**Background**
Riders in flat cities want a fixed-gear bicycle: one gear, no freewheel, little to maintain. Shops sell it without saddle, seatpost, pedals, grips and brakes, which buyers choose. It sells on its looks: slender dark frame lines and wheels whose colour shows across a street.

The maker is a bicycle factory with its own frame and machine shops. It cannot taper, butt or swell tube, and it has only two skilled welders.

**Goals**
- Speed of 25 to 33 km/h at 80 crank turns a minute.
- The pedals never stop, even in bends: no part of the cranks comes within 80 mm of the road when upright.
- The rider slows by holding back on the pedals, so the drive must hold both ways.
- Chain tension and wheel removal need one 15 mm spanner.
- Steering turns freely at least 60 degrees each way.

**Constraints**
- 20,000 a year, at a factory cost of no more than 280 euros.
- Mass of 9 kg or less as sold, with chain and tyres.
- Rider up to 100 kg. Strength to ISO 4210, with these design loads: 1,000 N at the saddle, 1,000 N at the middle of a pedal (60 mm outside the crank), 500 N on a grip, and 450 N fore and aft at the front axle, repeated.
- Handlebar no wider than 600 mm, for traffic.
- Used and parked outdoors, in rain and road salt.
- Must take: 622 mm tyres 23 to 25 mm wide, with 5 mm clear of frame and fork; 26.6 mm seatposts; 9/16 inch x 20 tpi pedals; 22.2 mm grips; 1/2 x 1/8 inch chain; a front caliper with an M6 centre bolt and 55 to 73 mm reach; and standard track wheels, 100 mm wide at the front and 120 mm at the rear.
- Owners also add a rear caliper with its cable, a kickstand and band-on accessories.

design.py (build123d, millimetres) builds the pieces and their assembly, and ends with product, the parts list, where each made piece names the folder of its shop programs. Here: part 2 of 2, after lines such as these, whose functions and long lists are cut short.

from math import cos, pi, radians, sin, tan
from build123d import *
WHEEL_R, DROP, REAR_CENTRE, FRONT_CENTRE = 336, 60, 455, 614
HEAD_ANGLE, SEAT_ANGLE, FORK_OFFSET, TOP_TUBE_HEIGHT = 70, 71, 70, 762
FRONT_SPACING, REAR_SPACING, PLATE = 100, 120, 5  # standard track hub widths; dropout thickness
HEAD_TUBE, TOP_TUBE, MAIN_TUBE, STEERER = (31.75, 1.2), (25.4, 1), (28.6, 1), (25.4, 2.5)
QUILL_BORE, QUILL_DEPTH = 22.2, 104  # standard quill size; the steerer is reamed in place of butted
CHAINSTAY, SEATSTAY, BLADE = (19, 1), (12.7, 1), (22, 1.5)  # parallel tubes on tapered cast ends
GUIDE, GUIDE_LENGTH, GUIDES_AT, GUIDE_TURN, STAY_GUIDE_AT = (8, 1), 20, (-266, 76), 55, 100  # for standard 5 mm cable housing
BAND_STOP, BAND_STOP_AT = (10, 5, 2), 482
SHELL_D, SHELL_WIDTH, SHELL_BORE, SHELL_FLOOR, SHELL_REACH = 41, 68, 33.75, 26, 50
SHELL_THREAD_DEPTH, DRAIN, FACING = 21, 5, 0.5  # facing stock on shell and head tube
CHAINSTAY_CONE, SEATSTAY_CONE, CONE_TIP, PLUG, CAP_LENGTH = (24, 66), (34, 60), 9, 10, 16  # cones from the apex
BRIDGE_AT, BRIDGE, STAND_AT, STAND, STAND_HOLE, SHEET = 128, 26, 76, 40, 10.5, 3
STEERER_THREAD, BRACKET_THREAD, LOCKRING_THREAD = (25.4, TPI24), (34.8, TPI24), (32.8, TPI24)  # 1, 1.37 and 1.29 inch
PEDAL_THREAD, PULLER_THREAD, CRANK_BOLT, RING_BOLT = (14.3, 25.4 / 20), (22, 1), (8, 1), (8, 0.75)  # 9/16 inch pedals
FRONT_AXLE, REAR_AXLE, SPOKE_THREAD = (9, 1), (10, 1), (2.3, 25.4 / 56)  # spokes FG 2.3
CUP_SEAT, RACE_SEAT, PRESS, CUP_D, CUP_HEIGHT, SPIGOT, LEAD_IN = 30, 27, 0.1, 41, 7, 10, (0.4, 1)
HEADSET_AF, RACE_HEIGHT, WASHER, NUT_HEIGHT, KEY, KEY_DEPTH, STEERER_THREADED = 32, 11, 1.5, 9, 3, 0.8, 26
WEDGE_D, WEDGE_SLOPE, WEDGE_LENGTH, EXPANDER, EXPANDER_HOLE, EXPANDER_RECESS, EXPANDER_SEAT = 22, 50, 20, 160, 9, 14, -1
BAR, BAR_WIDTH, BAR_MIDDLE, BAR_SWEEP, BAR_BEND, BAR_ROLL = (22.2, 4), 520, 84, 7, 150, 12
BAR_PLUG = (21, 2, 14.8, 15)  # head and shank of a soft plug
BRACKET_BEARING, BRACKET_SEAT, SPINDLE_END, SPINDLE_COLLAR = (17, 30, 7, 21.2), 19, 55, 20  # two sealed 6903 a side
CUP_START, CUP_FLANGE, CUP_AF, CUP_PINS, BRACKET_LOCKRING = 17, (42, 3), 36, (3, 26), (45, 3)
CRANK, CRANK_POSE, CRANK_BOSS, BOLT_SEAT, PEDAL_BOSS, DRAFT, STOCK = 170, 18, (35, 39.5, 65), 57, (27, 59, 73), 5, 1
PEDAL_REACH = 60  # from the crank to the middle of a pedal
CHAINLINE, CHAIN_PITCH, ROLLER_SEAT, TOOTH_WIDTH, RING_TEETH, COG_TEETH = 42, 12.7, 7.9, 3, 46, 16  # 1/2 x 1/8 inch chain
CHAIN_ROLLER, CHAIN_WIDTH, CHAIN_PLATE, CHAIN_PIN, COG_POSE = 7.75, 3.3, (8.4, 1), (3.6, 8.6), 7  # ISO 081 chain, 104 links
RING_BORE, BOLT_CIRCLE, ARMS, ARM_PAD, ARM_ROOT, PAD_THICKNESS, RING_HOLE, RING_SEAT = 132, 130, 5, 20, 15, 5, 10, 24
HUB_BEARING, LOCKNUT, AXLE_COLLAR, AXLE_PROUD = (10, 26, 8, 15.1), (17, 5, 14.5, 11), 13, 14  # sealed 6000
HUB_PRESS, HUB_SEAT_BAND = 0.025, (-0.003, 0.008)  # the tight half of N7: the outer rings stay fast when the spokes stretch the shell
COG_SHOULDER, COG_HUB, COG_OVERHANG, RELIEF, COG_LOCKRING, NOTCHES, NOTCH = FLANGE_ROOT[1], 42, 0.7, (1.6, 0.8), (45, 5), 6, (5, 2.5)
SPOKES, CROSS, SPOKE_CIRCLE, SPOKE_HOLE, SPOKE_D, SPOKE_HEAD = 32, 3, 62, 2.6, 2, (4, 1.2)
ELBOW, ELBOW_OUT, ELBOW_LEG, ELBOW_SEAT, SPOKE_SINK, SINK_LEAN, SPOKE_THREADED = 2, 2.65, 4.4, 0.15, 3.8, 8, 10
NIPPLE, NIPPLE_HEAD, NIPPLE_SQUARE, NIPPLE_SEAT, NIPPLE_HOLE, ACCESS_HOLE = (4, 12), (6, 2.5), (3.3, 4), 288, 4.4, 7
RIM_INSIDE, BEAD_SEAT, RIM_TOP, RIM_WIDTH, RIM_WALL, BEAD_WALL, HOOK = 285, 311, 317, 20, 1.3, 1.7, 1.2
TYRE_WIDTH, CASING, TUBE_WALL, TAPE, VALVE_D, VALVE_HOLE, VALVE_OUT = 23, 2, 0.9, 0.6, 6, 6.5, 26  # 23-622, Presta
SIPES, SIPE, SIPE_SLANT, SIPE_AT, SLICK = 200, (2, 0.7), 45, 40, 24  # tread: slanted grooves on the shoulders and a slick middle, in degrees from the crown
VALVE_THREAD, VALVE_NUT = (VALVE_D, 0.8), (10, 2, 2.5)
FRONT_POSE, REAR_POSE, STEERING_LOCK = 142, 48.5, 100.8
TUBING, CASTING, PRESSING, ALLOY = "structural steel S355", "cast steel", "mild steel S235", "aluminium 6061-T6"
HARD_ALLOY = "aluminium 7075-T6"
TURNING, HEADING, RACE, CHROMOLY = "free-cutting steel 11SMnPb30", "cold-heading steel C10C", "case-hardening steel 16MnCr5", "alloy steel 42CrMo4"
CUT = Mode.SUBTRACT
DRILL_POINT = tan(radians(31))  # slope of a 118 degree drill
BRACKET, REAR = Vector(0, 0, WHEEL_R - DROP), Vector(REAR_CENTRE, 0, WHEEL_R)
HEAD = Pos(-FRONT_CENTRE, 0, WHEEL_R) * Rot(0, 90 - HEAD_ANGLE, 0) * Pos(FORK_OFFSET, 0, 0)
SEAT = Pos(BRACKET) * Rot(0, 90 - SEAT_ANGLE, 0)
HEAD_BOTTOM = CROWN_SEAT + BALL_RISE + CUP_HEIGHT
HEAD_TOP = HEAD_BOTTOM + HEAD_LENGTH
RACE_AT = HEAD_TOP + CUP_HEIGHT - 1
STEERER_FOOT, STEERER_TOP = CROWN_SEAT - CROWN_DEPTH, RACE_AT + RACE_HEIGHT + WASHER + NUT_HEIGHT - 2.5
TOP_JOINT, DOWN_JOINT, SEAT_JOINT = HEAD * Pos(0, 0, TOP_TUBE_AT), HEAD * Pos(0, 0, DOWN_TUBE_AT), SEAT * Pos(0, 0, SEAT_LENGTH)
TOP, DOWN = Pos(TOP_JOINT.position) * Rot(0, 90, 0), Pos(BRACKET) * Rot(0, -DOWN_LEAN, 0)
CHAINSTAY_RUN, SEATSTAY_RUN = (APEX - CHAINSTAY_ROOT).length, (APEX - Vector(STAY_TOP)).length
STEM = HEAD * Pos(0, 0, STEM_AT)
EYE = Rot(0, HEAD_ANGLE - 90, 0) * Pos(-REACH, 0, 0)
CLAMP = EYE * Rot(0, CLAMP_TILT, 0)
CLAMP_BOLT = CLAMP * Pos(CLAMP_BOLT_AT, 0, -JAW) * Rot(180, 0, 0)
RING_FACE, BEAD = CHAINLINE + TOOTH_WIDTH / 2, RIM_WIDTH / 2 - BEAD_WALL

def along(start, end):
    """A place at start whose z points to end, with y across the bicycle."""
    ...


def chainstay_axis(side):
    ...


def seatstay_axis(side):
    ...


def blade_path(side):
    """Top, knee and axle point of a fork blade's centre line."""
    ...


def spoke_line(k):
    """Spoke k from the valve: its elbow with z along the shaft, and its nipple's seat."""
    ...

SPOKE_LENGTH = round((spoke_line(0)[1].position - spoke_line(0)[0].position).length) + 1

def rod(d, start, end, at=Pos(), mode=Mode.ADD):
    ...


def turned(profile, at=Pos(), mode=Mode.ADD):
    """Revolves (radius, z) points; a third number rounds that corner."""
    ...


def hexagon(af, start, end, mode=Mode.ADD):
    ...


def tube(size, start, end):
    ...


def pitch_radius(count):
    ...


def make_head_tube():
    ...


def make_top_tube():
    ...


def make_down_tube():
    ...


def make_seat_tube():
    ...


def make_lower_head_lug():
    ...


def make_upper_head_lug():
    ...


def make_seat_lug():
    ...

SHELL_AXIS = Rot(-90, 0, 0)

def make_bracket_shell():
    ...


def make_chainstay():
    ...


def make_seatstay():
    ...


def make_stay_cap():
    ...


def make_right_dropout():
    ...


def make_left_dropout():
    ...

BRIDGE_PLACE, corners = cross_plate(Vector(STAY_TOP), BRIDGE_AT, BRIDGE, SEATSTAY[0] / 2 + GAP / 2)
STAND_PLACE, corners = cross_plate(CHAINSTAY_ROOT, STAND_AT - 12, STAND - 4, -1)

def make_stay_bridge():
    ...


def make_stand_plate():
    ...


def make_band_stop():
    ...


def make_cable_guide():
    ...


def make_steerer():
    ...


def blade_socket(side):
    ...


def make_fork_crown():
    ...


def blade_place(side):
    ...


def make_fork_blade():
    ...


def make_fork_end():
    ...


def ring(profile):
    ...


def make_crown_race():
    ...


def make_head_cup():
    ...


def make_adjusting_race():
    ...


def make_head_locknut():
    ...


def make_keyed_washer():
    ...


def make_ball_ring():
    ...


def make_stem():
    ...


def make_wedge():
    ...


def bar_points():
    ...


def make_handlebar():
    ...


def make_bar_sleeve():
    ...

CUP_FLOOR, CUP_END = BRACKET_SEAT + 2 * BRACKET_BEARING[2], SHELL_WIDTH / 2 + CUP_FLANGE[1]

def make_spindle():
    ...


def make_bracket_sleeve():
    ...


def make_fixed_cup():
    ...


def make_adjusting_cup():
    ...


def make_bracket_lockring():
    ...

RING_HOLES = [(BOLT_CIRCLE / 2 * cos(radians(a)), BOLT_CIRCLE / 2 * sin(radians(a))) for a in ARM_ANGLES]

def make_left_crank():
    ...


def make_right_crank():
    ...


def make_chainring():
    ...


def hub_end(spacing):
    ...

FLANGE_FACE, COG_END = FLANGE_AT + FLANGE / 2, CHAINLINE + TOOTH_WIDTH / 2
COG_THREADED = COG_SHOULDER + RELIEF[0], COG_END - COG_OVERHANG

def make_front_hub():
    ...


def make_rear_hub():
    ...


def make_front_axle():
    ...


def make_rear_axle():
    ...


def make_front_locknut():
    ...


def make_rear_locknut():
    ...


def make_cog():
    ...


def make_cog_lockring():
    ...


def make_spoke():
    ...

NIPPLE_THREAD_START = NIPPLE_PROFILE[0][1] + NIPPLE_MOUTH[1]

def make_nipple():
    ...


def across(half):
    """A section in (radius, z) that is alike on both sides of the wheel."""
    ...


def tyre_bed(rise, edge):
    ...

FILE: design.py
def rim_section():
    w = RIM_WIDTH / 2
    with BuildSketch() as section:  # hollow and bead hooks
        add(across([(RIM_INSIDE, 3, 3), (RIM_INSIDE + 17, w, 40), (RIM_TOP, w, 0.6), (RIM_TOP, BEAD - HOOK, 0.6), (RIM_TOP - RIM_WALL, BEAD - HOOK), (RIM_TOP - RIM_WALL, BEAD)] + tyre_bed(0, BEAD)))
        add(across([(NIPPLE_SEAT + 0.5, 2.8, 1), (RIM_INSIDE + 17.3, w - RIM_WALL, 30)] + tyre_bed(-RIM_WALL, w - RIM_WALL)), mode=CUT)
    return section.face()


def hoop(section):
    revolve(Plane.XZ * section, Axis.Z)


def make_rim():
    drill = [(0, -8), (NIPPLE_HOLE / 2, -8), (NIPPLE_HOLE / 2, (NIPPLE_HOLE - NIPPLE[0]) / 2 * DRILL_POINT), (ACCESS_HOLE / 2, (ACCESS_HOLE - NIPPLE[0]) / 2 * DRILL_POINT), (ACCESS_HOLE / 2, 25), (0, 25)]
    hole = ring(drill)
    with BuildPart() as part:
        hoop(rim_section())
        add([spoke_line(k)[1] * hole for k in range(SPOKES)], mode=CUT)
        rod(VALVE_HOLE, RIM_INSIDE - 1, BEAD_SEAT, Rot(0, 90, 0), CUT)
    return part.part


# Bought parts
def chain_pins():
    """From the bracket's axis: rollers seated round the chainring, a straight run, rollers round the cog, and the run back."""
    cog = Vector(REAR_CENTRE, -DROP)
    lean = (pitch_radius(RING_TEETH) - pitch_radius(COG_TEETH)) / cog.length
    wraps = []
    for centre, count, pose, side in ((Vector(), RING_TEETH, -CRANK_POSE, -1), (cog, COG_TEETH, COG_POSE, 1)):
        gaps = [Vector(1, 0).rotate(Axis.Z, pose + k * 360 / count) for k in range(count)]
        seated = sorted((way for way in gaps if side * (way.dot(cog.normalized()) - lean) > 0), key=lambda way: way.get_signed_angle(cog * side))
        wraps.append([centre + way * pitch_radius(count) for way in seated])
    pins = []
    for wrap, following in (wraps, wraps[::-1]):
        run = following[0] - wrap[-1]
        links = round(run.length / CHAIN_PITCH)
        pins += wrap + [wrap[-1] + run * (k / links) for k in range(1, links)]
    return pins


def make_chain():
    pins = chain_pins()
    links = [Plane((a + b) / 2, x_dir=b - a, z_dir=(0, 0, 1)) for a, b in zip(pins, pins[1:] + pins[:1])]
    plate_of = extrude(SlotCenterToCenter(CHAIN_PITCH, CHAIN_PLATE[0]), CHAIN_PLATE[1] / 2, both=True)
    joint = Cylinder(CHAIN_ROLLER / 2, CHAIN_WIDTH) + Cylinder(CHAIN_PIN[0] / 2, CHAIN_PIN[1])
    with BuildPart() as part:
        add([Pos(pin) * joint for pin in pins])
        add([link * Pos(0, 0, side * (CHAIN_WIDTH / 2 + (0.5 + 1.1 * (k % 2)) * CHAIN_PLATE[1])) * plate_of for k, link in enumerate(links) for side in (1, -1)])
    return part.part


def make_bar_plug():
    head, high, shank, length = BAR_PLUG
    return ring([(0, high), (head / 2, high, 1.5), (head / 2, 0), (shank / 2, 0), (shank / 2, 3 - length), (shank / 2 - 1, -length), (shank / 2 - 2.5, -length), (shank / 2 - 2.5, 0), (0, 0)])


def tyre_room(inset):
    """The section inside the tyre's outer face, less inset."""
    with BuildSketch() as section:
        with Locations((WHEEL_R - TYRE_WIDTH / 2, 0)):
            Circle(TYRE_WIDTH / 2 - inset)
        add(across([(RIM_TOP + 3, BEAD - inset)] + tyre_bed(max(inset - CASING + TAPE, 0) * (inset > 0), BEAD - inset)))
    return section.face()


def tape_section():
    """The tape covers the bed from wall to wall; the beads lie on it."""
    return across(tyre_bed(0, BEAD)[::-1] + tyre_bed(TAPE, BEAD))


def make_tyre():
    sipe = Pos(TYRE_WIDTH / 2, 0, 0) * Box(2 * SIPE[1], SIPE[0], TYRE_WIDTH)
    shoulders = [Pos(WHEEL_R - TYRE_WIDTH / 2, 0, 0) * Rot(0, side * SIPE_AT, 0) * Rot(side * SIPE_SLANT, 0, 0) for side in (1, -1)]
    with BuildPart() as part:
        with BuildSketch() as section:
            add(tyre_room(0))
            add([tyre_room(CASING), across([(RIM_INSIDE, BEAD - CASING), (RIM_TOP, BEAD - CASING)]), rim_section(), tape_section()], mode=CUT)
            with Locations((WHEEL_R - TYRE_WIDTH / 2, 0)), PolarLocations(TYRE_WIDTH / 2, 2, -SLICK, 2 * SLICK, endpoint=True):
                Rectangle(1, 1, mode=CUT)
        hoop(section.face())
        add([Rot(0, 0, (k + 0.5) * 360 / SIPES) * shoulder * sipe for k in range(SIPES) for shoulder in shoulders], mode=CUT)
    return part.part


def make_inner_tube():
    with BuildPart() as part:
        hoop((tyre_room(CASING) - tyre_room(CASING + TUBE_WALL)).face())
        rod(VALVE_D, RIM_INSIDE, RIM_TOP, Rot(0, 90, 0), CUT)
    return part.part


def make_rim_tape():
    with BuildPart() as part:
        hoop(tape_section())
        rod(VALVE_HOLE, RIM_INSIDE, RIM_TOP, Rot(0, 90, 0), CUT)
    return part.part


def make_valve():
    tip, foot = RIM_INSIDE - VALVE_OUT, BEAD_SEAT - 2 + TAPE + TUBE_WALL
    return ring([(0, tip), (1.5, tip), (1.5, tip + 5), (2.5, tip + 5), (2.5, tip + 10), (VALVE_D / 2, tip + 10), (VALVE_D / 2, foot), (4, foot + 0.4), (4, foot + 1.2), (0, foot + 1.2)])


def make_valve_nut():
    with BuildPart() as part:
        tube(VALVE_NUT[:2], -VALVE_NUT[2], 0)
    return part.part


def bearing_ring(size, outer):
    bore, outside, width, land = size
    small, large = (land + 0.6, outside) if outer else (bore, land)
    return ring([(small / 2, 0), (large / 2, 0), (large / 2, width), (small / 2, width)])


def socket_screw(d, length, head, high, key):
    with BuildPart() as part:
        rod(d, -length, 0)
        rod(head, 0, high)
        chamfer(part.edges().sort_by(Axis.Z)[-1], high / 10)
        hexagon(key, high * 0.45, high, CUT)
    return part.part


def track_nut(thread):
    with BuildPart() as part:
        hexagon(15, 0, 11)
        turned([(0, 0), (10, 0), (10, 8.5), (7.2, 11), (0, 11)], mode=Mode.INTERSECT)
        turned([(0, 0), (10.5, 0), (10.5, 2), (7, 4), (0, 4)])
        rod(thread[0], 0, 11, mode=CUT)
    return part.part


def make_ring_nut():
    with BuildPart() as part:
        rod(12, -1, 0)
        rod(RING_HOLE - 0.1, 0, 6.5)
        rod(RING_BOLT[0], -1, 6.5, mode=CUT)
        with Locations((0, 0, -1)):  # for a slotted key
            Box(12, 2, 1.2, mode=CUT)
    return part.part


def make_ring_bolt():
    with BuildPart() as part:
        rod(RING_BOLT[0], -7.5, 0)
        rod(12, 0, 1.5)
        hexagon(5, -7.5, 1.5, CUT)
    return part.part


if __name__ == "__main__":
    SIDES, ENDS = (1, -1), (Rot(0, 0, 0), Rot(0, 180, 0))
    FRONT_HUB, REAR_HUB, CRANKS = (Pos(at) * SHELL_AXIS for at in ((-FRONT_CENTRE, 0, WHEEL_R), REAR, BRACKET))
    WHEELS, SPINDLE = (FRONT_HUB * Rot(0, 0, FRONT_POSE), REAR_HUB * Rot(0, 0, REAR_POSE)), CRANKS * Rot(0, 0, -CRANK_POSE)
    HUB_SEATS = [hub * end * Pos(0, 0, hub_end(spacing) - HUB_BEARING[2]) for hub, spacing in ((FRONT_HUB, FRONT_SPACING), (REAR_HUB, REAR_SPACING)) for end in ENDS]
    BALL_PLANES = HEAD * Pos(0, 0, HEAD_BOTTOM - CUP_HEIGHT), HEAD * Pos(0, 0, HEAD_TOP + CUP_HEIGHT) * Rot(180, 0, 0)
    BRACKET_SEATS = [CRANKS * end * Pos(0, 0, BRACKET_SEAT + k * BRACKET_BEARING[2]) for k in (0, 1) for end in ENDS]
    SLEEVES = [STEM * CLAMP * Rot(side * 90, 0, 0) for side in SIDES]
    JAM = (QUILL_BORE - WEDGE_D) / 2
    BAR_PLACE = STEM * EYE * Rot(0, -BAR_ROLL, 0) * SHELL_AXIS
    BAR_ENDS = [BAR_PLACE * Pos(bar_points()[k]) * Rot(0, angle, 0) for k, angle in ((-1, BAR_SWEEP), (0, 180 - BAR_SWEEP))]
    chainstay, seatstay, cap, guide, blade, fork_end = make_chainstay(), make_seatstay(), make_stay_cap(), make_cable_guide(), make_fork_blade(), make_fork_end()
    head_cup, balls, ring_nut, ring_bolt, crank_bolt = make_head_cup(), make_ball_ring(), make_ring_nut(), make_ring_bolt(), socket_screw(CRANK_BOLT[0], 15, 20.5, 7, 8)
    bracket_rings, hub_rings = ([bearing_ring(size, outer) for outer in (False, True)] for size in (BRACKET_BEARING, HUB_BEARING))
    front_locknut, rear_locknut, front_nut, rear_nut = make_front_locknut(), make_rear_locknut(), track_nut(FRONT_AXLE), track_nut(REAR_AXLE)
    spoke, nipple, rim, bar_sleeve, bar_plug = make_spoke(), make_nipple(), make_rim(), make_bar_sleeve(), make_bar_plug()
    tape, inner_tube, valve, valve_nut, tyre = make_rim_tape(), make_inner_tube(), make_valve(), make_valve_nut(), make_tyre()

    assembly = Compound(children=[
        Pos(BRACKET) * make_bracket_shell(),  # Bracket shell-1
        SEAT * make_seat_tube(),  # Seat tube-1

        DOWN * make_down_tube(),  # Down tube-1
        TOP * make_top_tube(),  # Top tube-1
        HEAD * make_head_tube(),  # Head tube-1
        DOWN_JOINT * make_lower_head_lug(),  # Lower head lug-1
        TOP_JOINT * make_upper_head_lug(),  # Upper head lug-1
        SEAT_JOINT * make_seat_lug(),  # Seat lug-1
        *[chainstay_axis(side) * chainstay for side in SIDES],  # Chainstay
        *[seatstay_axis(side) * seatstay for side in SIDES],  # Seatstay
        *[seatstay_axis(side) * Pos(0, 0, SEATSTAY_RUN) * cap for side in SIDES],  # Stay cap
        Pos(REAR) * make_right_dropout(),  # Right dropout-1
        Pos(REAR) * make_left_dropout(),  # Left dropout-1
        BRIDGE_PLACE * Pos(0, 0, -SHEET / 2) * make_stay_bridge(),  # Stay bridge-1
        STAND_PLACE * Pos(0, 0, CHAINSTAY[0] / 2) * make_stand_plate(),  # Stand plate-1
        *[Pos(x, 0, TOP_TUBE_HEIGHT) * Rot(0, 90, 0) * Rot(0, 0, GUIDE_TURN) * Pos((TOP_TUBE[0] + GUIDE[0]) / 2, 0, 0) * guide for x in GUIDES_AT],  # Cable guide
        chainstay_axis(1) * Pos((CHAINSTAY[0] + GUIDE[0]) / 2, 0, STAY_GUIDE_AT) * guide,  # Cable guide-3
        DOWN * Pos(MAIN_TUBE[0] / 2, 0, BAND_STOP_AT) * Rot(0, 90, 0) * make_band_stop(),  # Band stop-1
        HEAD * make_steerer(),  # Steerer-1
        HEAD * make_fork_crown(),  # Fork crown-1
        *[HEAD * blade_place(side) * blade for side in SIDES],  # Fork blade
        *[HEAD * along(*blade_path(side)[:0:-1]) * Rot(0, 0, 90 - 90 * side) * fork_end for side in SIDES],  # Fork end
        BALL_PLANES[0] * make_crown_race(),  # Crown race-1
        *[place * head_cup for place in BALL_PLANES],  # Head cup
        *[place * balls for place in BALL_PLANES],  # Ball ring
        HEAD * Pos(0, 0, RACE_AT + 1) * make_adjusting_race(),  # Adjusting race-1
        HEAD * Pos(0, 0, RACE_AT + RACE_HEIGHT) * make_keyed_washer(),  # Keyed washer-1
        HEAD * Pos(0, 0, RACE_AT + RACE_HEIGHT + WASHER) * make_head_locknut(),  # Head locknut-1
        STEM * make_stem(),  # Stem-1
        STEM * Pos(-JAM, 0, JAM * tan(radians(WEDGE_SLOPE))) * make_wedge(),  # Wedge-1
        STEM * Pos(-JAM, 0, EXPANDER_SEAT) * socket_screw(8, EXPANDER, 13, 8, 6),  # Expander bolt-1
        STEM * CLAMP_BOLT * socket_screw(6, 20, 10, 6, 5),  # Clamp bolt-1
        BAR_PLACE * make_handlebar(),  # Handlebar-1
        *[place * bar_sleeve for place in SLEEVES],  # Bar sleeve
        *[place * bar_plug for place in BAR_ENDS],  # Bar plug
        SPINDLE * Rot(0, 0, 45) * make_spindle(),  # Spindle-1
        *[place * bracket_rings[0] for place in BRACKET_SEATS],  # Bracket bearing inner
        *[place * bracket_rings[1] for place in BRACKET_SEATS],  # Bracket bearing outer
        CRANKS * make_bracket_sleeve(),  # Bracket sleeve-1
        CRANKS * make_fixed_cup(),  # Fixed cup-1
        CRANKS * ENDS[1] * make_adjusting_cup(),  # Adjusting cup-1
        CRANKS * ENDS[1] * Pos(0, 0, SHELL_WIDTH / 2) * make_bracket_lockring(),  # Bracket lockring-1
        SPINDLE * make_right_crank(),  # Right crank-1
        SPINDLE * ENDS[1] * make_left_crank(),  # Left crank-1
        *[SPINDLE * end * Pos(0, 0, BOLT_SEAT) * crank_bolt for end in ENDS],  # Crank bolt
        SPINDLE * Pos(0, 0, RING_FACE - TOOTH_WIDTH) * make_chainring(),  # Chainring-1
        *[SPINDLE * Pos(*at, RING_FACE - TOOTH_WIDTH) * ring_nut for at in RING_HOLES],  # Ring nut
        *[SPINDLE * Pos(*at, RING_FACE + PAD_THICKNESS) * ring_bolt for at in RING_HOLES],  # Ring bolt
        WHEELS[0] * make_front_hub(),  # Front hub-1
        WHEELS[1] * make_rear_hub(),  # Rear hub-1
        FRONT_HUB * make_front_axle(),  # Front axle-1
        REAR_HUB * make_rear_axle(),  # Rear axle-1
        *[place * hub_rings[0] for place in HUB_SEATS],  # Hub bearing inner
        *[place * hub_rings[1] for place in HUB_SEATS],  # Hub bearing outer
        *[place * Pos(0, 0, HUB_BEARING[2]) * front_locknut for place in HUB_SEATS[:2]],  # Front locknut
        *[place * Pos(0, 0, HUB_BEARING[2]) * rear_locknut for place in HUB_SEATS[2:]],  # Rear locknut
        *[FRONT_HUB * end * Pos(0, 0, FRONT_SPACING / 2 + PLATE) * front_nut for end in ENDS],  # Front nut
        *[REAR_HUB * end * Pos(0, 0, REAR_SPACING / 2 + PLATE) * rear_nut for end in ENDS],  # Rear nut
        REAR_HUB * Rot(0, 0, COG_POSE) * make_cog(),  # Cog-1
        CRANKS * Pos(0, 0, CHAINLINE) * make_chain(),  # Chain-1
        WHEELS[1] * Pos(0, 0, COG_END) * make_cog_lockring(),  # Cog lockring-1
        *[wheel * spoke_line(k)[0] * spoke for wheel in WHEELS for k in range(SPOKES)],  # Spoke
        *[wheel * spoke_line(k)[1] * nipple for wheel in WHEELS for k in range(SPOKES)],  # Nipple
        *[wheel * rim for wheel in WHEELS],  # Rim
        *[wheel * tape for wheel in WHEELS],  # Rim tape
        *[wheel * inner_tube for wheel in WHEELS],  # Inner tube
        *[wheel * Rot(0, 90, 0) * valve for wheel in WHEELS],  # Valve
        *[wheel * Rot(0, 90, 0) * Pos(0, 0, RIM_INSIDE - 0.05) * valve_nut for wheel in WHEELS],  # Valve nut
        *[wheel * tyre for wheel in WHEELS],  # Tyre
    ])

    BLACK, BRIGHT = "black paint", "chrome"

    def made(material, finish, *names, **more):
        return {name: {"folder": name.lower().replace(" ", "_"), "material": material, "finish": finish, **more} for name in names}

    def bought(name, material, finish, grams, **more):
        return {"bought": name, "material": material, "finish": finish, "grams": grams, **more}

    def thread(male, size, start, end, at=Pos()):
        return {"male": male, "d": size[0], "pitch": size[1], "from": (at * Pos(0, 0, start)).position, "to": (at * Pos(0, 0, end)).position}

    def copies(name, *span):
        return [f"{name}-{n + 1}" for n in range(*span)]

    def put(names, way, travel):
        return {"put": names.split(", "), "from": Vector(way).normalized(), "travel": travel}

    def z_of(place):
        return Plane(place).z_dir

    pieces = {
        **made(TUBING, BLACK, "Head tube", "Top tube", "Down tube", "Seat tube", "Chainstay", "Seatstay", "Fork blade"),
        **made(CASTING, BLACK, "Lower head lug", "Upper head lug", "Seat lug", "Right dropout", "Left dropout", "Fork crown", "Fork end"),
        **made(PRESSING, BLACK, "Stay bridge", "Stand plate", "Band stop", "Cable guide"),
        **made(HEADING, BLACK, "Stay cap"),
        **made(CASTING, BLACK, "Bracket shell", threads=[thread(False, BRACKET_THREAD, side * SHELL_WIDTH / 2, side * (SHELL_WIDTH / 2 - SHELL_THREAD_DEPTH), SHELL_AXIS) for side in SIDES]),
        **made(TUBING, BLACK, "Steerer", threads=[thread(True, STEERER_THREAD, STEERER_TOP, STEERER_TOP - STEERER_THREADED)]),
        **made(RACE, "blackened steel", "Crown race", "Head cup"),
        **made(RACE, "blackened steel", "Adjusting race", threads=[thread(False, STEERER_THREAD, 3, RACE_HEIGHT - 1)]),
        **made("steel DC01", "zinc steel", "Keyed washer"),
        **made(HEADING, "blackened steel", "Head locknut", threads=[thread(False, STEERER_THREAD, 0, NUT_HEIGHT - 3.5)]),
        **made(ALLOY, "polished aluminium", "Stem"),
        **made(TURNING, "zinc steel", "Wedge"),
        **made(HARD_ALLOY, "aluminium", "Handlebar"),
        **made(ALLOY, "aluminium", "Bar sleeve", "Bracket sleeve"),
        **made(CHROMOLY, "blackened steel", "Spindle"),
        **made(TURNING, "zinc steel", "Fixed cup", threads=[thread(True, BRACKET_THREAD, CUP_START, SHELL_WIDTH / 2 - 2)]),
        **made(TURNING, "blackened steel", "Adjusting cup", threads=[thread(True, BRACKET_THREAD, CUP_START, CUP_END + 1)]),
        **made(PRESSING, "zinc steel", "Bracket lockring", threads=[thread(False, BRACKET_THREAD, 0, BRACKET_LOCKRING[1])]),
        **made(HARD_ALLOY, BLACK, "Right crank", "Left crank", "Chainring"),
        **made(ALLOY, BLACK, "Front hub"),
        **made(ALLOY, BLACK, "Rear hub", threads=[thread(True, BRACKET_THREAD, *COG_THREADED), thread(True, LOCKRING_THREAD, COG_THREADED[1] + RELIEF[0], hub_end(REAR_SPACING))]),
        **made(CHROMOLY, "blackened steel", "Front axle", threads=[thread(True, FRONT_AXLE, side * hub_end(FRONT_SPACING), side * (FRONT_SPACING / 2 + PLATE + AXLE_PROUD)) for side in SIDES]),
        **made(CHROMOLY, "blackened steel", "Rear axle", threads=[thread(True, REAR_AXLE, side * hub_end(REAR_SPACING), side * (REAR_SPACING / 2 + PLATE + AXLE_PROUD)) for side in SIDES]),
        **made(HEADING, "zinc steel", "Front locknut", threads=[thread(False, FRONT_AXLE, 0, LOCKNUT[3])]),
        **made(HEADING, "zinc steel", "Rear locknut", threads=[thread(False, REAR_AXLE, 0, LOCKNUT[3])]),
        **made("sintered steel", "blackened steel", "Cog", threads=[thread(False, BRACKET_THREAD, COG_SHOULDER, COG_END)]),
        **made(PRESSING, "zinc steel", "Cog lockring", threads=[thread(False, LOCKRING_THREAD, 0, COG_LOCKRING[1])]),
        **made("stainless steel 304", "blackened steel", "Spoke", flexible=True, threads=[thread(True, SPOKE_THREAD, SPOKE_LENGTH - SPOKE_THREADED, SPOKE_LENGTH)]),  # hard-drawn wire, trued to 1000 N
        **made("brass C260", "blackened steel", "Nipple", threads=[thread(False, SPOKE_THREAD, NIPPLE_THREAD_START, NIPPLE_HEAD[1])]),  # blackened brass
        **made("aluminium 6063-T6", "#c41a12 paint", "Rim"),
        "Chain": bought("roller chain 1/2 x 1/8 inch, 104 links, with joining link", "steel", "blackened steel", 330),
        "Bar plug": bought("push-in bar end plug for a 14 mm bore", "rubber", "black rubber", 3),
        "Ball ring": bought("caged ball ring for 1 inch headsets, 20 balls of 5/32 inch", "bearing steel", "ground steel", 6),
        "Expander bolt": {"bought": f"ISO4762 M8x{EXPANDER}", "finish": "blackened steel"},
        "Clamp bolt": {"bought": "ISO4762 M6x20"},
        **{f"Bracket bearing {ring}": bought("ball bearing 6903-2RS, sealed and greased", "bearing steel", "ground steel", grams) for ring, grams in (("inner", 6), ("outer", 12))},
        **{f"Hub bearing {ring}": bought("ball bearing 6000-2RS C3, sealed and greased", "bearing steel", "ground steel", grams) for ring, grams in (("inner", 6), ("outer", 13))},
        "Crank bolt": bought("crank bolt M8x1 x 15 with cap flange, class 10.9", "steel", "blackened steel", 20, threads=[thread(True, CRANK_BOLT, 0, -15)]),
        "Ring nut": bought("chainring sleeve nut M8x0.75", "steel", BRIGHT, 2, threads=[thread(False, RING_BOLT, -1, 6.5)]),
        "Ring bolt": bought("chainring bolt M8x0.75 x 7.5", "steel", BRIGHT, 3, threads=[thread(True, RING_BOLT, 0, -7.5)]),
        "Front nut": bought("serrated flanged track nut M9x1", "steel", BRIGHT, 14, threads=[thread(False, FRONT_AXLE, 0, 11)]),
        "Rear nut": bought("serrated flanged track nut M10x1", "steel", BRIGHT, 13, threads=[thread(False, REAR_AXLE, 0, 11)]),
        "Rim tape": bought("woven high-pressure rim tape 622 x 18, 10 bar", "polyamide fabric", "black plastic", 15),
        "Inner tube": bought("inner tube 23-622 with 51 mm Presta valve", "butyl rubber", "black rubber", 95),
        "Valve": bought("inner tube 23-622 with 51 mm Presta valve", "brass", "nickel", 8, threads=[thread(True, VALVE_THREAD, RIM_INSIDE - VALVE_OUT + 10, RIM_INSIDE + 10)]),
        "Valve nut": bought("knurled rim nut for Presta valves", "brass", "nickel", 1, threads=[thread(False, VALVE_THREAD, -VALVE_NUT[2], 0)]),
        "Tyre": bought("clincher tyre 23-622, 8 bar", "rubber", "#c8322a rubber", 280),
    }

    def wheel_copies(n, hub):
        return [hub, *copies("Hub bearing outer", 2 * n, 2 * n + 2), *(f"{name}-{n + 1}" for name in ("Rim", "Rim tape", "Inner tube", "Valve", "Valve nut", "Tyre")),
                *(copy for name in ("Spoke", "Nipple") for copy in copies(name, n * SPOKES, (n + 1) * SPOKES))]

    def wheel_steps(n, end):
        right, left, first = 2 * n + 1, 2 * n + 2, n * SPOKES
        return [{"put": [f"{end} hub-1"]},
                put(f"Hub bearing inner-{right}, Hub bearing outer-{right}", RIGHT, 30), put(f"{end} axle-1", LEFT, 150),
                put(f"Hub bearing inner-{left}, Hub bearing outer-{left}", LEFT, 50), put(f"{end} locknut-1", RIGHT, 40), put(f"{end} locknut-2", LEFT, 40),
                {"put": copies("Spoke", first, first + SPOKES), "in_place": "threaded"}, put(f"Rim-{n + 1}", RIGHT, 80),
                *[put(f"Nipple-{first + k + 1}", z_of(WHEELS[n] * spoke_line(k)[1]), 45) for k in range(SPOKES)],
                # tape, tube and tyre are stretched over the rim's edge, and the valve is part of the tube
                {"put": [f"Rim tape-{n + 1}"], "in_place": "opened"}, put(f"Valve-{n + 1}", Plane(WHEELS[n]).x_dir, 60),
                {"put": [f"Inner tube-{n + 1}"], "in_place": "opened"}, {"put": [f"Tyre-{n + 1}"], "in_place": "opened"}, put(f"Valve nut-{n + 1}", -Plane(WHEELS[n]).x_dir, 30)]

    def bracket_bearings(way, *numbers):
        return [put(f"Bracket bearing inner-{n}, Bracket bearing outer-{n}", way, 40) for n in numbers]

    RIGHT, LEFT, UPWARD, STEERING = Vector(0, 1, 0), Vector(0, -1, 0), Vector(0, 0, 1), z_of(HEAD)
    BRAZED = [("Bracket shell-1", "Seat tube-1"), ("Bracket shell-1", "Down tube-1"), ("Seat lug-1", "Seat tube-1"), ("Seat lug-1", "Top tube-1"), ("Upper head lug-1", "Top tube-1"),
              ("Upper head lug-1", "Head tube-1"), ("Lower head lug-1", "Down tube-1"), ("Lower head lug-1", "Head tube-1"), ("Fork crown-1", "Steerer-1"),
              ("Top tube-1", "Seat tube-1"), ("Top tube-1", "Head tube-1"), ("Down tube-1", "Head tube-1"),
              ("Band stop-1", "Down tube-1"), ("Cable guide-1", "Top tube-1"), ("Cable guide-2", "Top tube-1"), ("Cable guide-3", "Chainstay-1")]
    for n, side in ((1, "Right"), (2, "Left")):
        BRAZED += [("Bracket shell-1", f"Chainstay-{n}"), (f"{side} dropout-1", f"Chainstay-{n}"), (f"{side} dropout-1", f"Seatstay-{n}"), ("Seat lug-1", f"Seatstay-{n}"),
                   (f"Stay cap-{n}", f"Seatstay-{n}"), (f"Stay cap-{n}", "Seat lug-1"), ("Fork crown-1", f"Fork blade-{n}"), (f"Fork end-{n}", f"Fork blade-{n}")]
    WELDED = [pair for n in (1, 2) for pair in (("Stay bridge-1", f"Seatstay-{n}"), ("Stand plate-1", f"Chainstay-{n}"))]
    PRESSED = [("Crown race-1", "Fork crown-1"), ("Head cup-1", "Head tube-1"), ("Head cup-2", "Head tube-1")]
    PRESSED += [(inner, "Spindle-1") for inner in copies("Bracket bearing inner", 4)]
    PRESSED += [(plug, "Handlebar-1") for plug in copies("Bar plug", 2)]
    PRESSED += [(f"Hub bearing outer-{n + 1}", f"{end} hub-1") for n, end in enumerate(("Front", "Front", "Rear", "Rear"))]
    product = {
        "name": "Fixed-gear bicycle",
        "yearly": 20000,
        "pieces": pieces,
        "tolerances": {f"{end} hub": {"features": [{"at": (0, 0, side * (hub_end(spacing) - HUB_BEARING[2] / 2)), "size": HUB_SEAT_BAND} for side in SIDES]}
                       for end, spacing in (("Front", FRONT_SPACING), ("Rear", REAR_SPACING))},
        "bodies": {
            "frame": ["Bracket shell-1"],
            "fork": [*(f"{name}-1" for name in ("Steerer", "Fork crown", "Crown race", "Adjusting race", "Keyed washer", "Head locknut", "Stem", "Wedge", "Expander bolt", "Clamp bolt", "Handlebar", "Front axle")),
                     *(copy for name in ("Fork blade", "Fork end", "Bar sleeve", "Bar plug", "Hub bearing inner", "Front locknut", "Front nut") for copy in copies(name, 2))],
            "front wheel": wheel_copies(0, "Front hub-1"),
            "rear wheel": wheel_copies(1, "Rear hub-1") + ["Cog-1", "Cog lockring-1"],
            "crankset": ["Spindle-1", "Right crank-1", "Left crank-1", "Chainring-1", *copies("Bracket bearing inner", 4), *copies("Crank bolt", 2), *copies("Ring nut", ARMS), *copies("Ring bolt", ARMS)],
        },
        "joins": [
            *[[*pair, "solder"] for pair in BRAZED],  # brass, by torch
            *[[*pair, "weld"] for pair in WELDED],  # TIG
            *[[*pair, "press"] for pair in PRESSED],
            *[["Stem-1", piece, "clamp"] for piece in (*copies("Bar sleeve", 2), "Handlebar-1")],  # the slit eye squeezes both half shells onto the bar
            ["Stem-1", "Steerer-1", "clamp"],  # from inside: the expander bolt draws the wedge up the quill's slant
        ],

        "joints": [
            {"name": "steering", "type": "hinge", "on": "frame", "moves": "fork", "at": (HEAD * Pos(0, 0, HEAD_BOTTOM)).position, "axis": STEERING, "range": [-STEERING_LOCK, STEERING_LOCK], "holds_by": "hand"},
            {"name": "front wheel", "type": "hinge", "on": "fork", "moves": "front wheel", "at": FRONT_HUB.position, "axis": LEFT},
            {"name": "rear wheel", "type": "hinge", "on": "frame", "moves": "rear wheel", "at": REAR, "axis": LEFT},
            {"name": "cranks", "type": "hinge", "on": "frame", "moves": "crankset", "at": BRACKET, "axis": LEFT},
        ],
        "stops": [{"joint": "steering", "at": side * STEERING_LOCK, "between": ["Handlebar-1", "Top tube-1"]} for side in SIDES],
        "couples": [{"follows": "rear wheel", "drive": "cranks", "ratio": RING_TEETH / COG_TEETH, "between": ["Cog-1", "Chainring-1"], "belt": "Chain-1"}],
        "rolls": {"along": [-1, 0, 0], "wheels": [["front wheel", "Tyre-1"], ["rear wheel", "Tyre-2"]], "driven_by": "rear wheel"},
        "order": [
            {"put": ["Bracket shell-1"]},
            put("Seat tube-1", z_of(SEAT), 40), put("Down tube-1", z_of(DOWN), 40), put("Seat lug-1", z_of(SEAT), 60), put("Top tube-1", -z_of(TOP), 60),
            put("Lower head lug-1", z_of(DOWN), 60), put("Upper head lug-1", -z_of(TOP), 60), put("Head tube-1", STEERING, 120),
            *[step for n, name, side in ((1, "Right", 1), (2, "Left", -1)) for step in (
                put(f"Chainstay-{n}", -z_of(chainstay_axis(side)), 30), put(f"{name} dropout-1", -z_of(chainstay_axis(side)), 20),
                {"put": [f"Seatstay-{n}"], "path": [z_of(seatstay_axis(side)) * (PLUG + 1), RIGHT * side * 40]}, put(f"Stay cap-{n}", z_of(seatstay_axis(side)), PLUG))],
            put("Stay bridge-1", z_of(BRIDGE_PLACE), 20), put("Stand plate-1", UPWARD, 20), put("Cable guide-1, Cable guide-2", RIGHT - UPWARD, 20), put("Cable guide-3, Band stop-1", UPWARD, 20),
            {"group": "fork", "steps": [
                {"put": ["Fork crown-1"]}, put("Steerer-1", STEERING, 40),
                *[step for n, side in ((1, 1), (2, -1)) for step in (
                    put(f"Fork blade-{n}", z_of(HEAD * blade_socket(side)), 40), put(f"Fork end-{n}", z_of(HEAD * along(*blade_path(side)[1:])), 20))],
                put("Crown race-1", STEERING, 170)]},
            put("Head cup-1", -STEERING, 20), put("Head cup-2", STEERING, 20), put("Ball ring-1", -STEERING, 20), put("@fork", -STEERING, 170),
            *[put(name, STEERING, 40) for name in ("Ball ring-2", "Adjusting race-1", "Keyed washer-1", "Head locknut-1")],
            {"group": "spindle", "steps": [{"put": ["Spindle-1"]}, *bracket_bearings(RIGHT, 1, 3), put("Bracket sleeve-1", LEFT, 80), *bracket_bearings(LEFT, 2, 4)]},
            put("Fixed cup-1", RIGHT, 30), put("@spindle", LEFT, 110), put("Adjusting cup-1", LEFT, 50), put("Bracket lockring-1", LEFT, 30),
            {"group": "chainset", "steps": [{"put": ["Right crank-1"]}, put("Chainring-1", LEFT, 20), put(", ".join(copies("Ring nut", ARMS)), LEFT, 20), put(", ".join(copies("Ring bolt", ARMS)), RIGHT, 20)]},
            put("@chainset", RIGHT, 30), put("Left crank-1", LEFT, 30), put("Crank bolt-1", RIGHT, 30), put("Crank bolt-2", LEFT, 30),
            {"group": "front wheel", "steps": wheel_steps(0, "Front")},
            {"group": "rear wheel", "steps": wheel_steps(1, "Rear") + [put("Cog-1", RIGHT, 50), put("Cog lockring-1", RIGHT, 50)]},
            put("@front wheel", z_of(HEAD * along(*blade_path(1)[1:])), 420), put("Front nut-1", RIGHT, 20), put("Front nut-2", LEFT, 20),
            put("@rear wheel", (1, 0, 0), 400), {"put": ["Chain-1"], "in_place": "threaded"},  # closed by its joining link, and tensioned by drawing the wheel back
            put("Rear nut-1", RIGHT, 20), put("Rear nut-2", LEFT, 20),
            {"group": "stem", "steps": [
                {"put": ["Handlebar-1"]}, *[put(f"Bar sleeve-{n}", Plane(place).y_dir, 20) for n, place in enumerate(SLEEVES, 1)],
                # the bar stays in its fixture, and the stem's eye is slid along it and over the half shells
                {"put": ["Stem-1"], "path": [LEFT * BAR_MIDDLE / 2, -z_of(BAR_PLACE * Rot(0, -BAR_SWEEP, 0)) * BAR_WIDTH / 2]},
                put("Clamp bolt-1", z_of(STEM * CLAMP_BOLT), 30), put("Expander bolt-1", STEERING, EXPANDER + 10), put("Wedge-1", -STEERING, 30)]},
            put("@stem", STEERING, 110), *[put(f"Bar plug-{n}", z_of(place), 25) for n, place in enumerate(BAR_ENDS, 1)],
        ],
        "show": [
            {"move": {"steering": 60}, "seconds": 0.8}, {"move": {"steering": -60}, "seconds": 1.2}, {"move": {"steering": 0}, "seconds": 0.6},
            {"move": {"cranks": 360}, "seconds": 3.5, "steady": True},
        ],
        "carries": [{"on": ["Seat lug-1"], "newtons": 1000}],  # the rider, who sits on a post in the seat tube
        "stands": False,  # it is held by its rider, or leant
        "spec": {"grams": 9500, "loads": [
            {"on": "Front axle-1", "newtons": 450, "way": Plane(HEAD).x_dir, "at": FRONT_HUB.position},  # ISO 4210 fork load
            {"on": "Left crank-1", "newtons": 1000, "way": -UPWARD, "at": (SPINDLE * ENDS[1] * Pos(CRANK, 0, PEDAL_BOSS[2] + PEDAL_REACH)).position},
            {"on": "Handlebar-1", "newtons": 500, "way": -UPWARD, "at": (BAR_ENDS[0] * Pos(0, 0, -25)).position}]},
    }
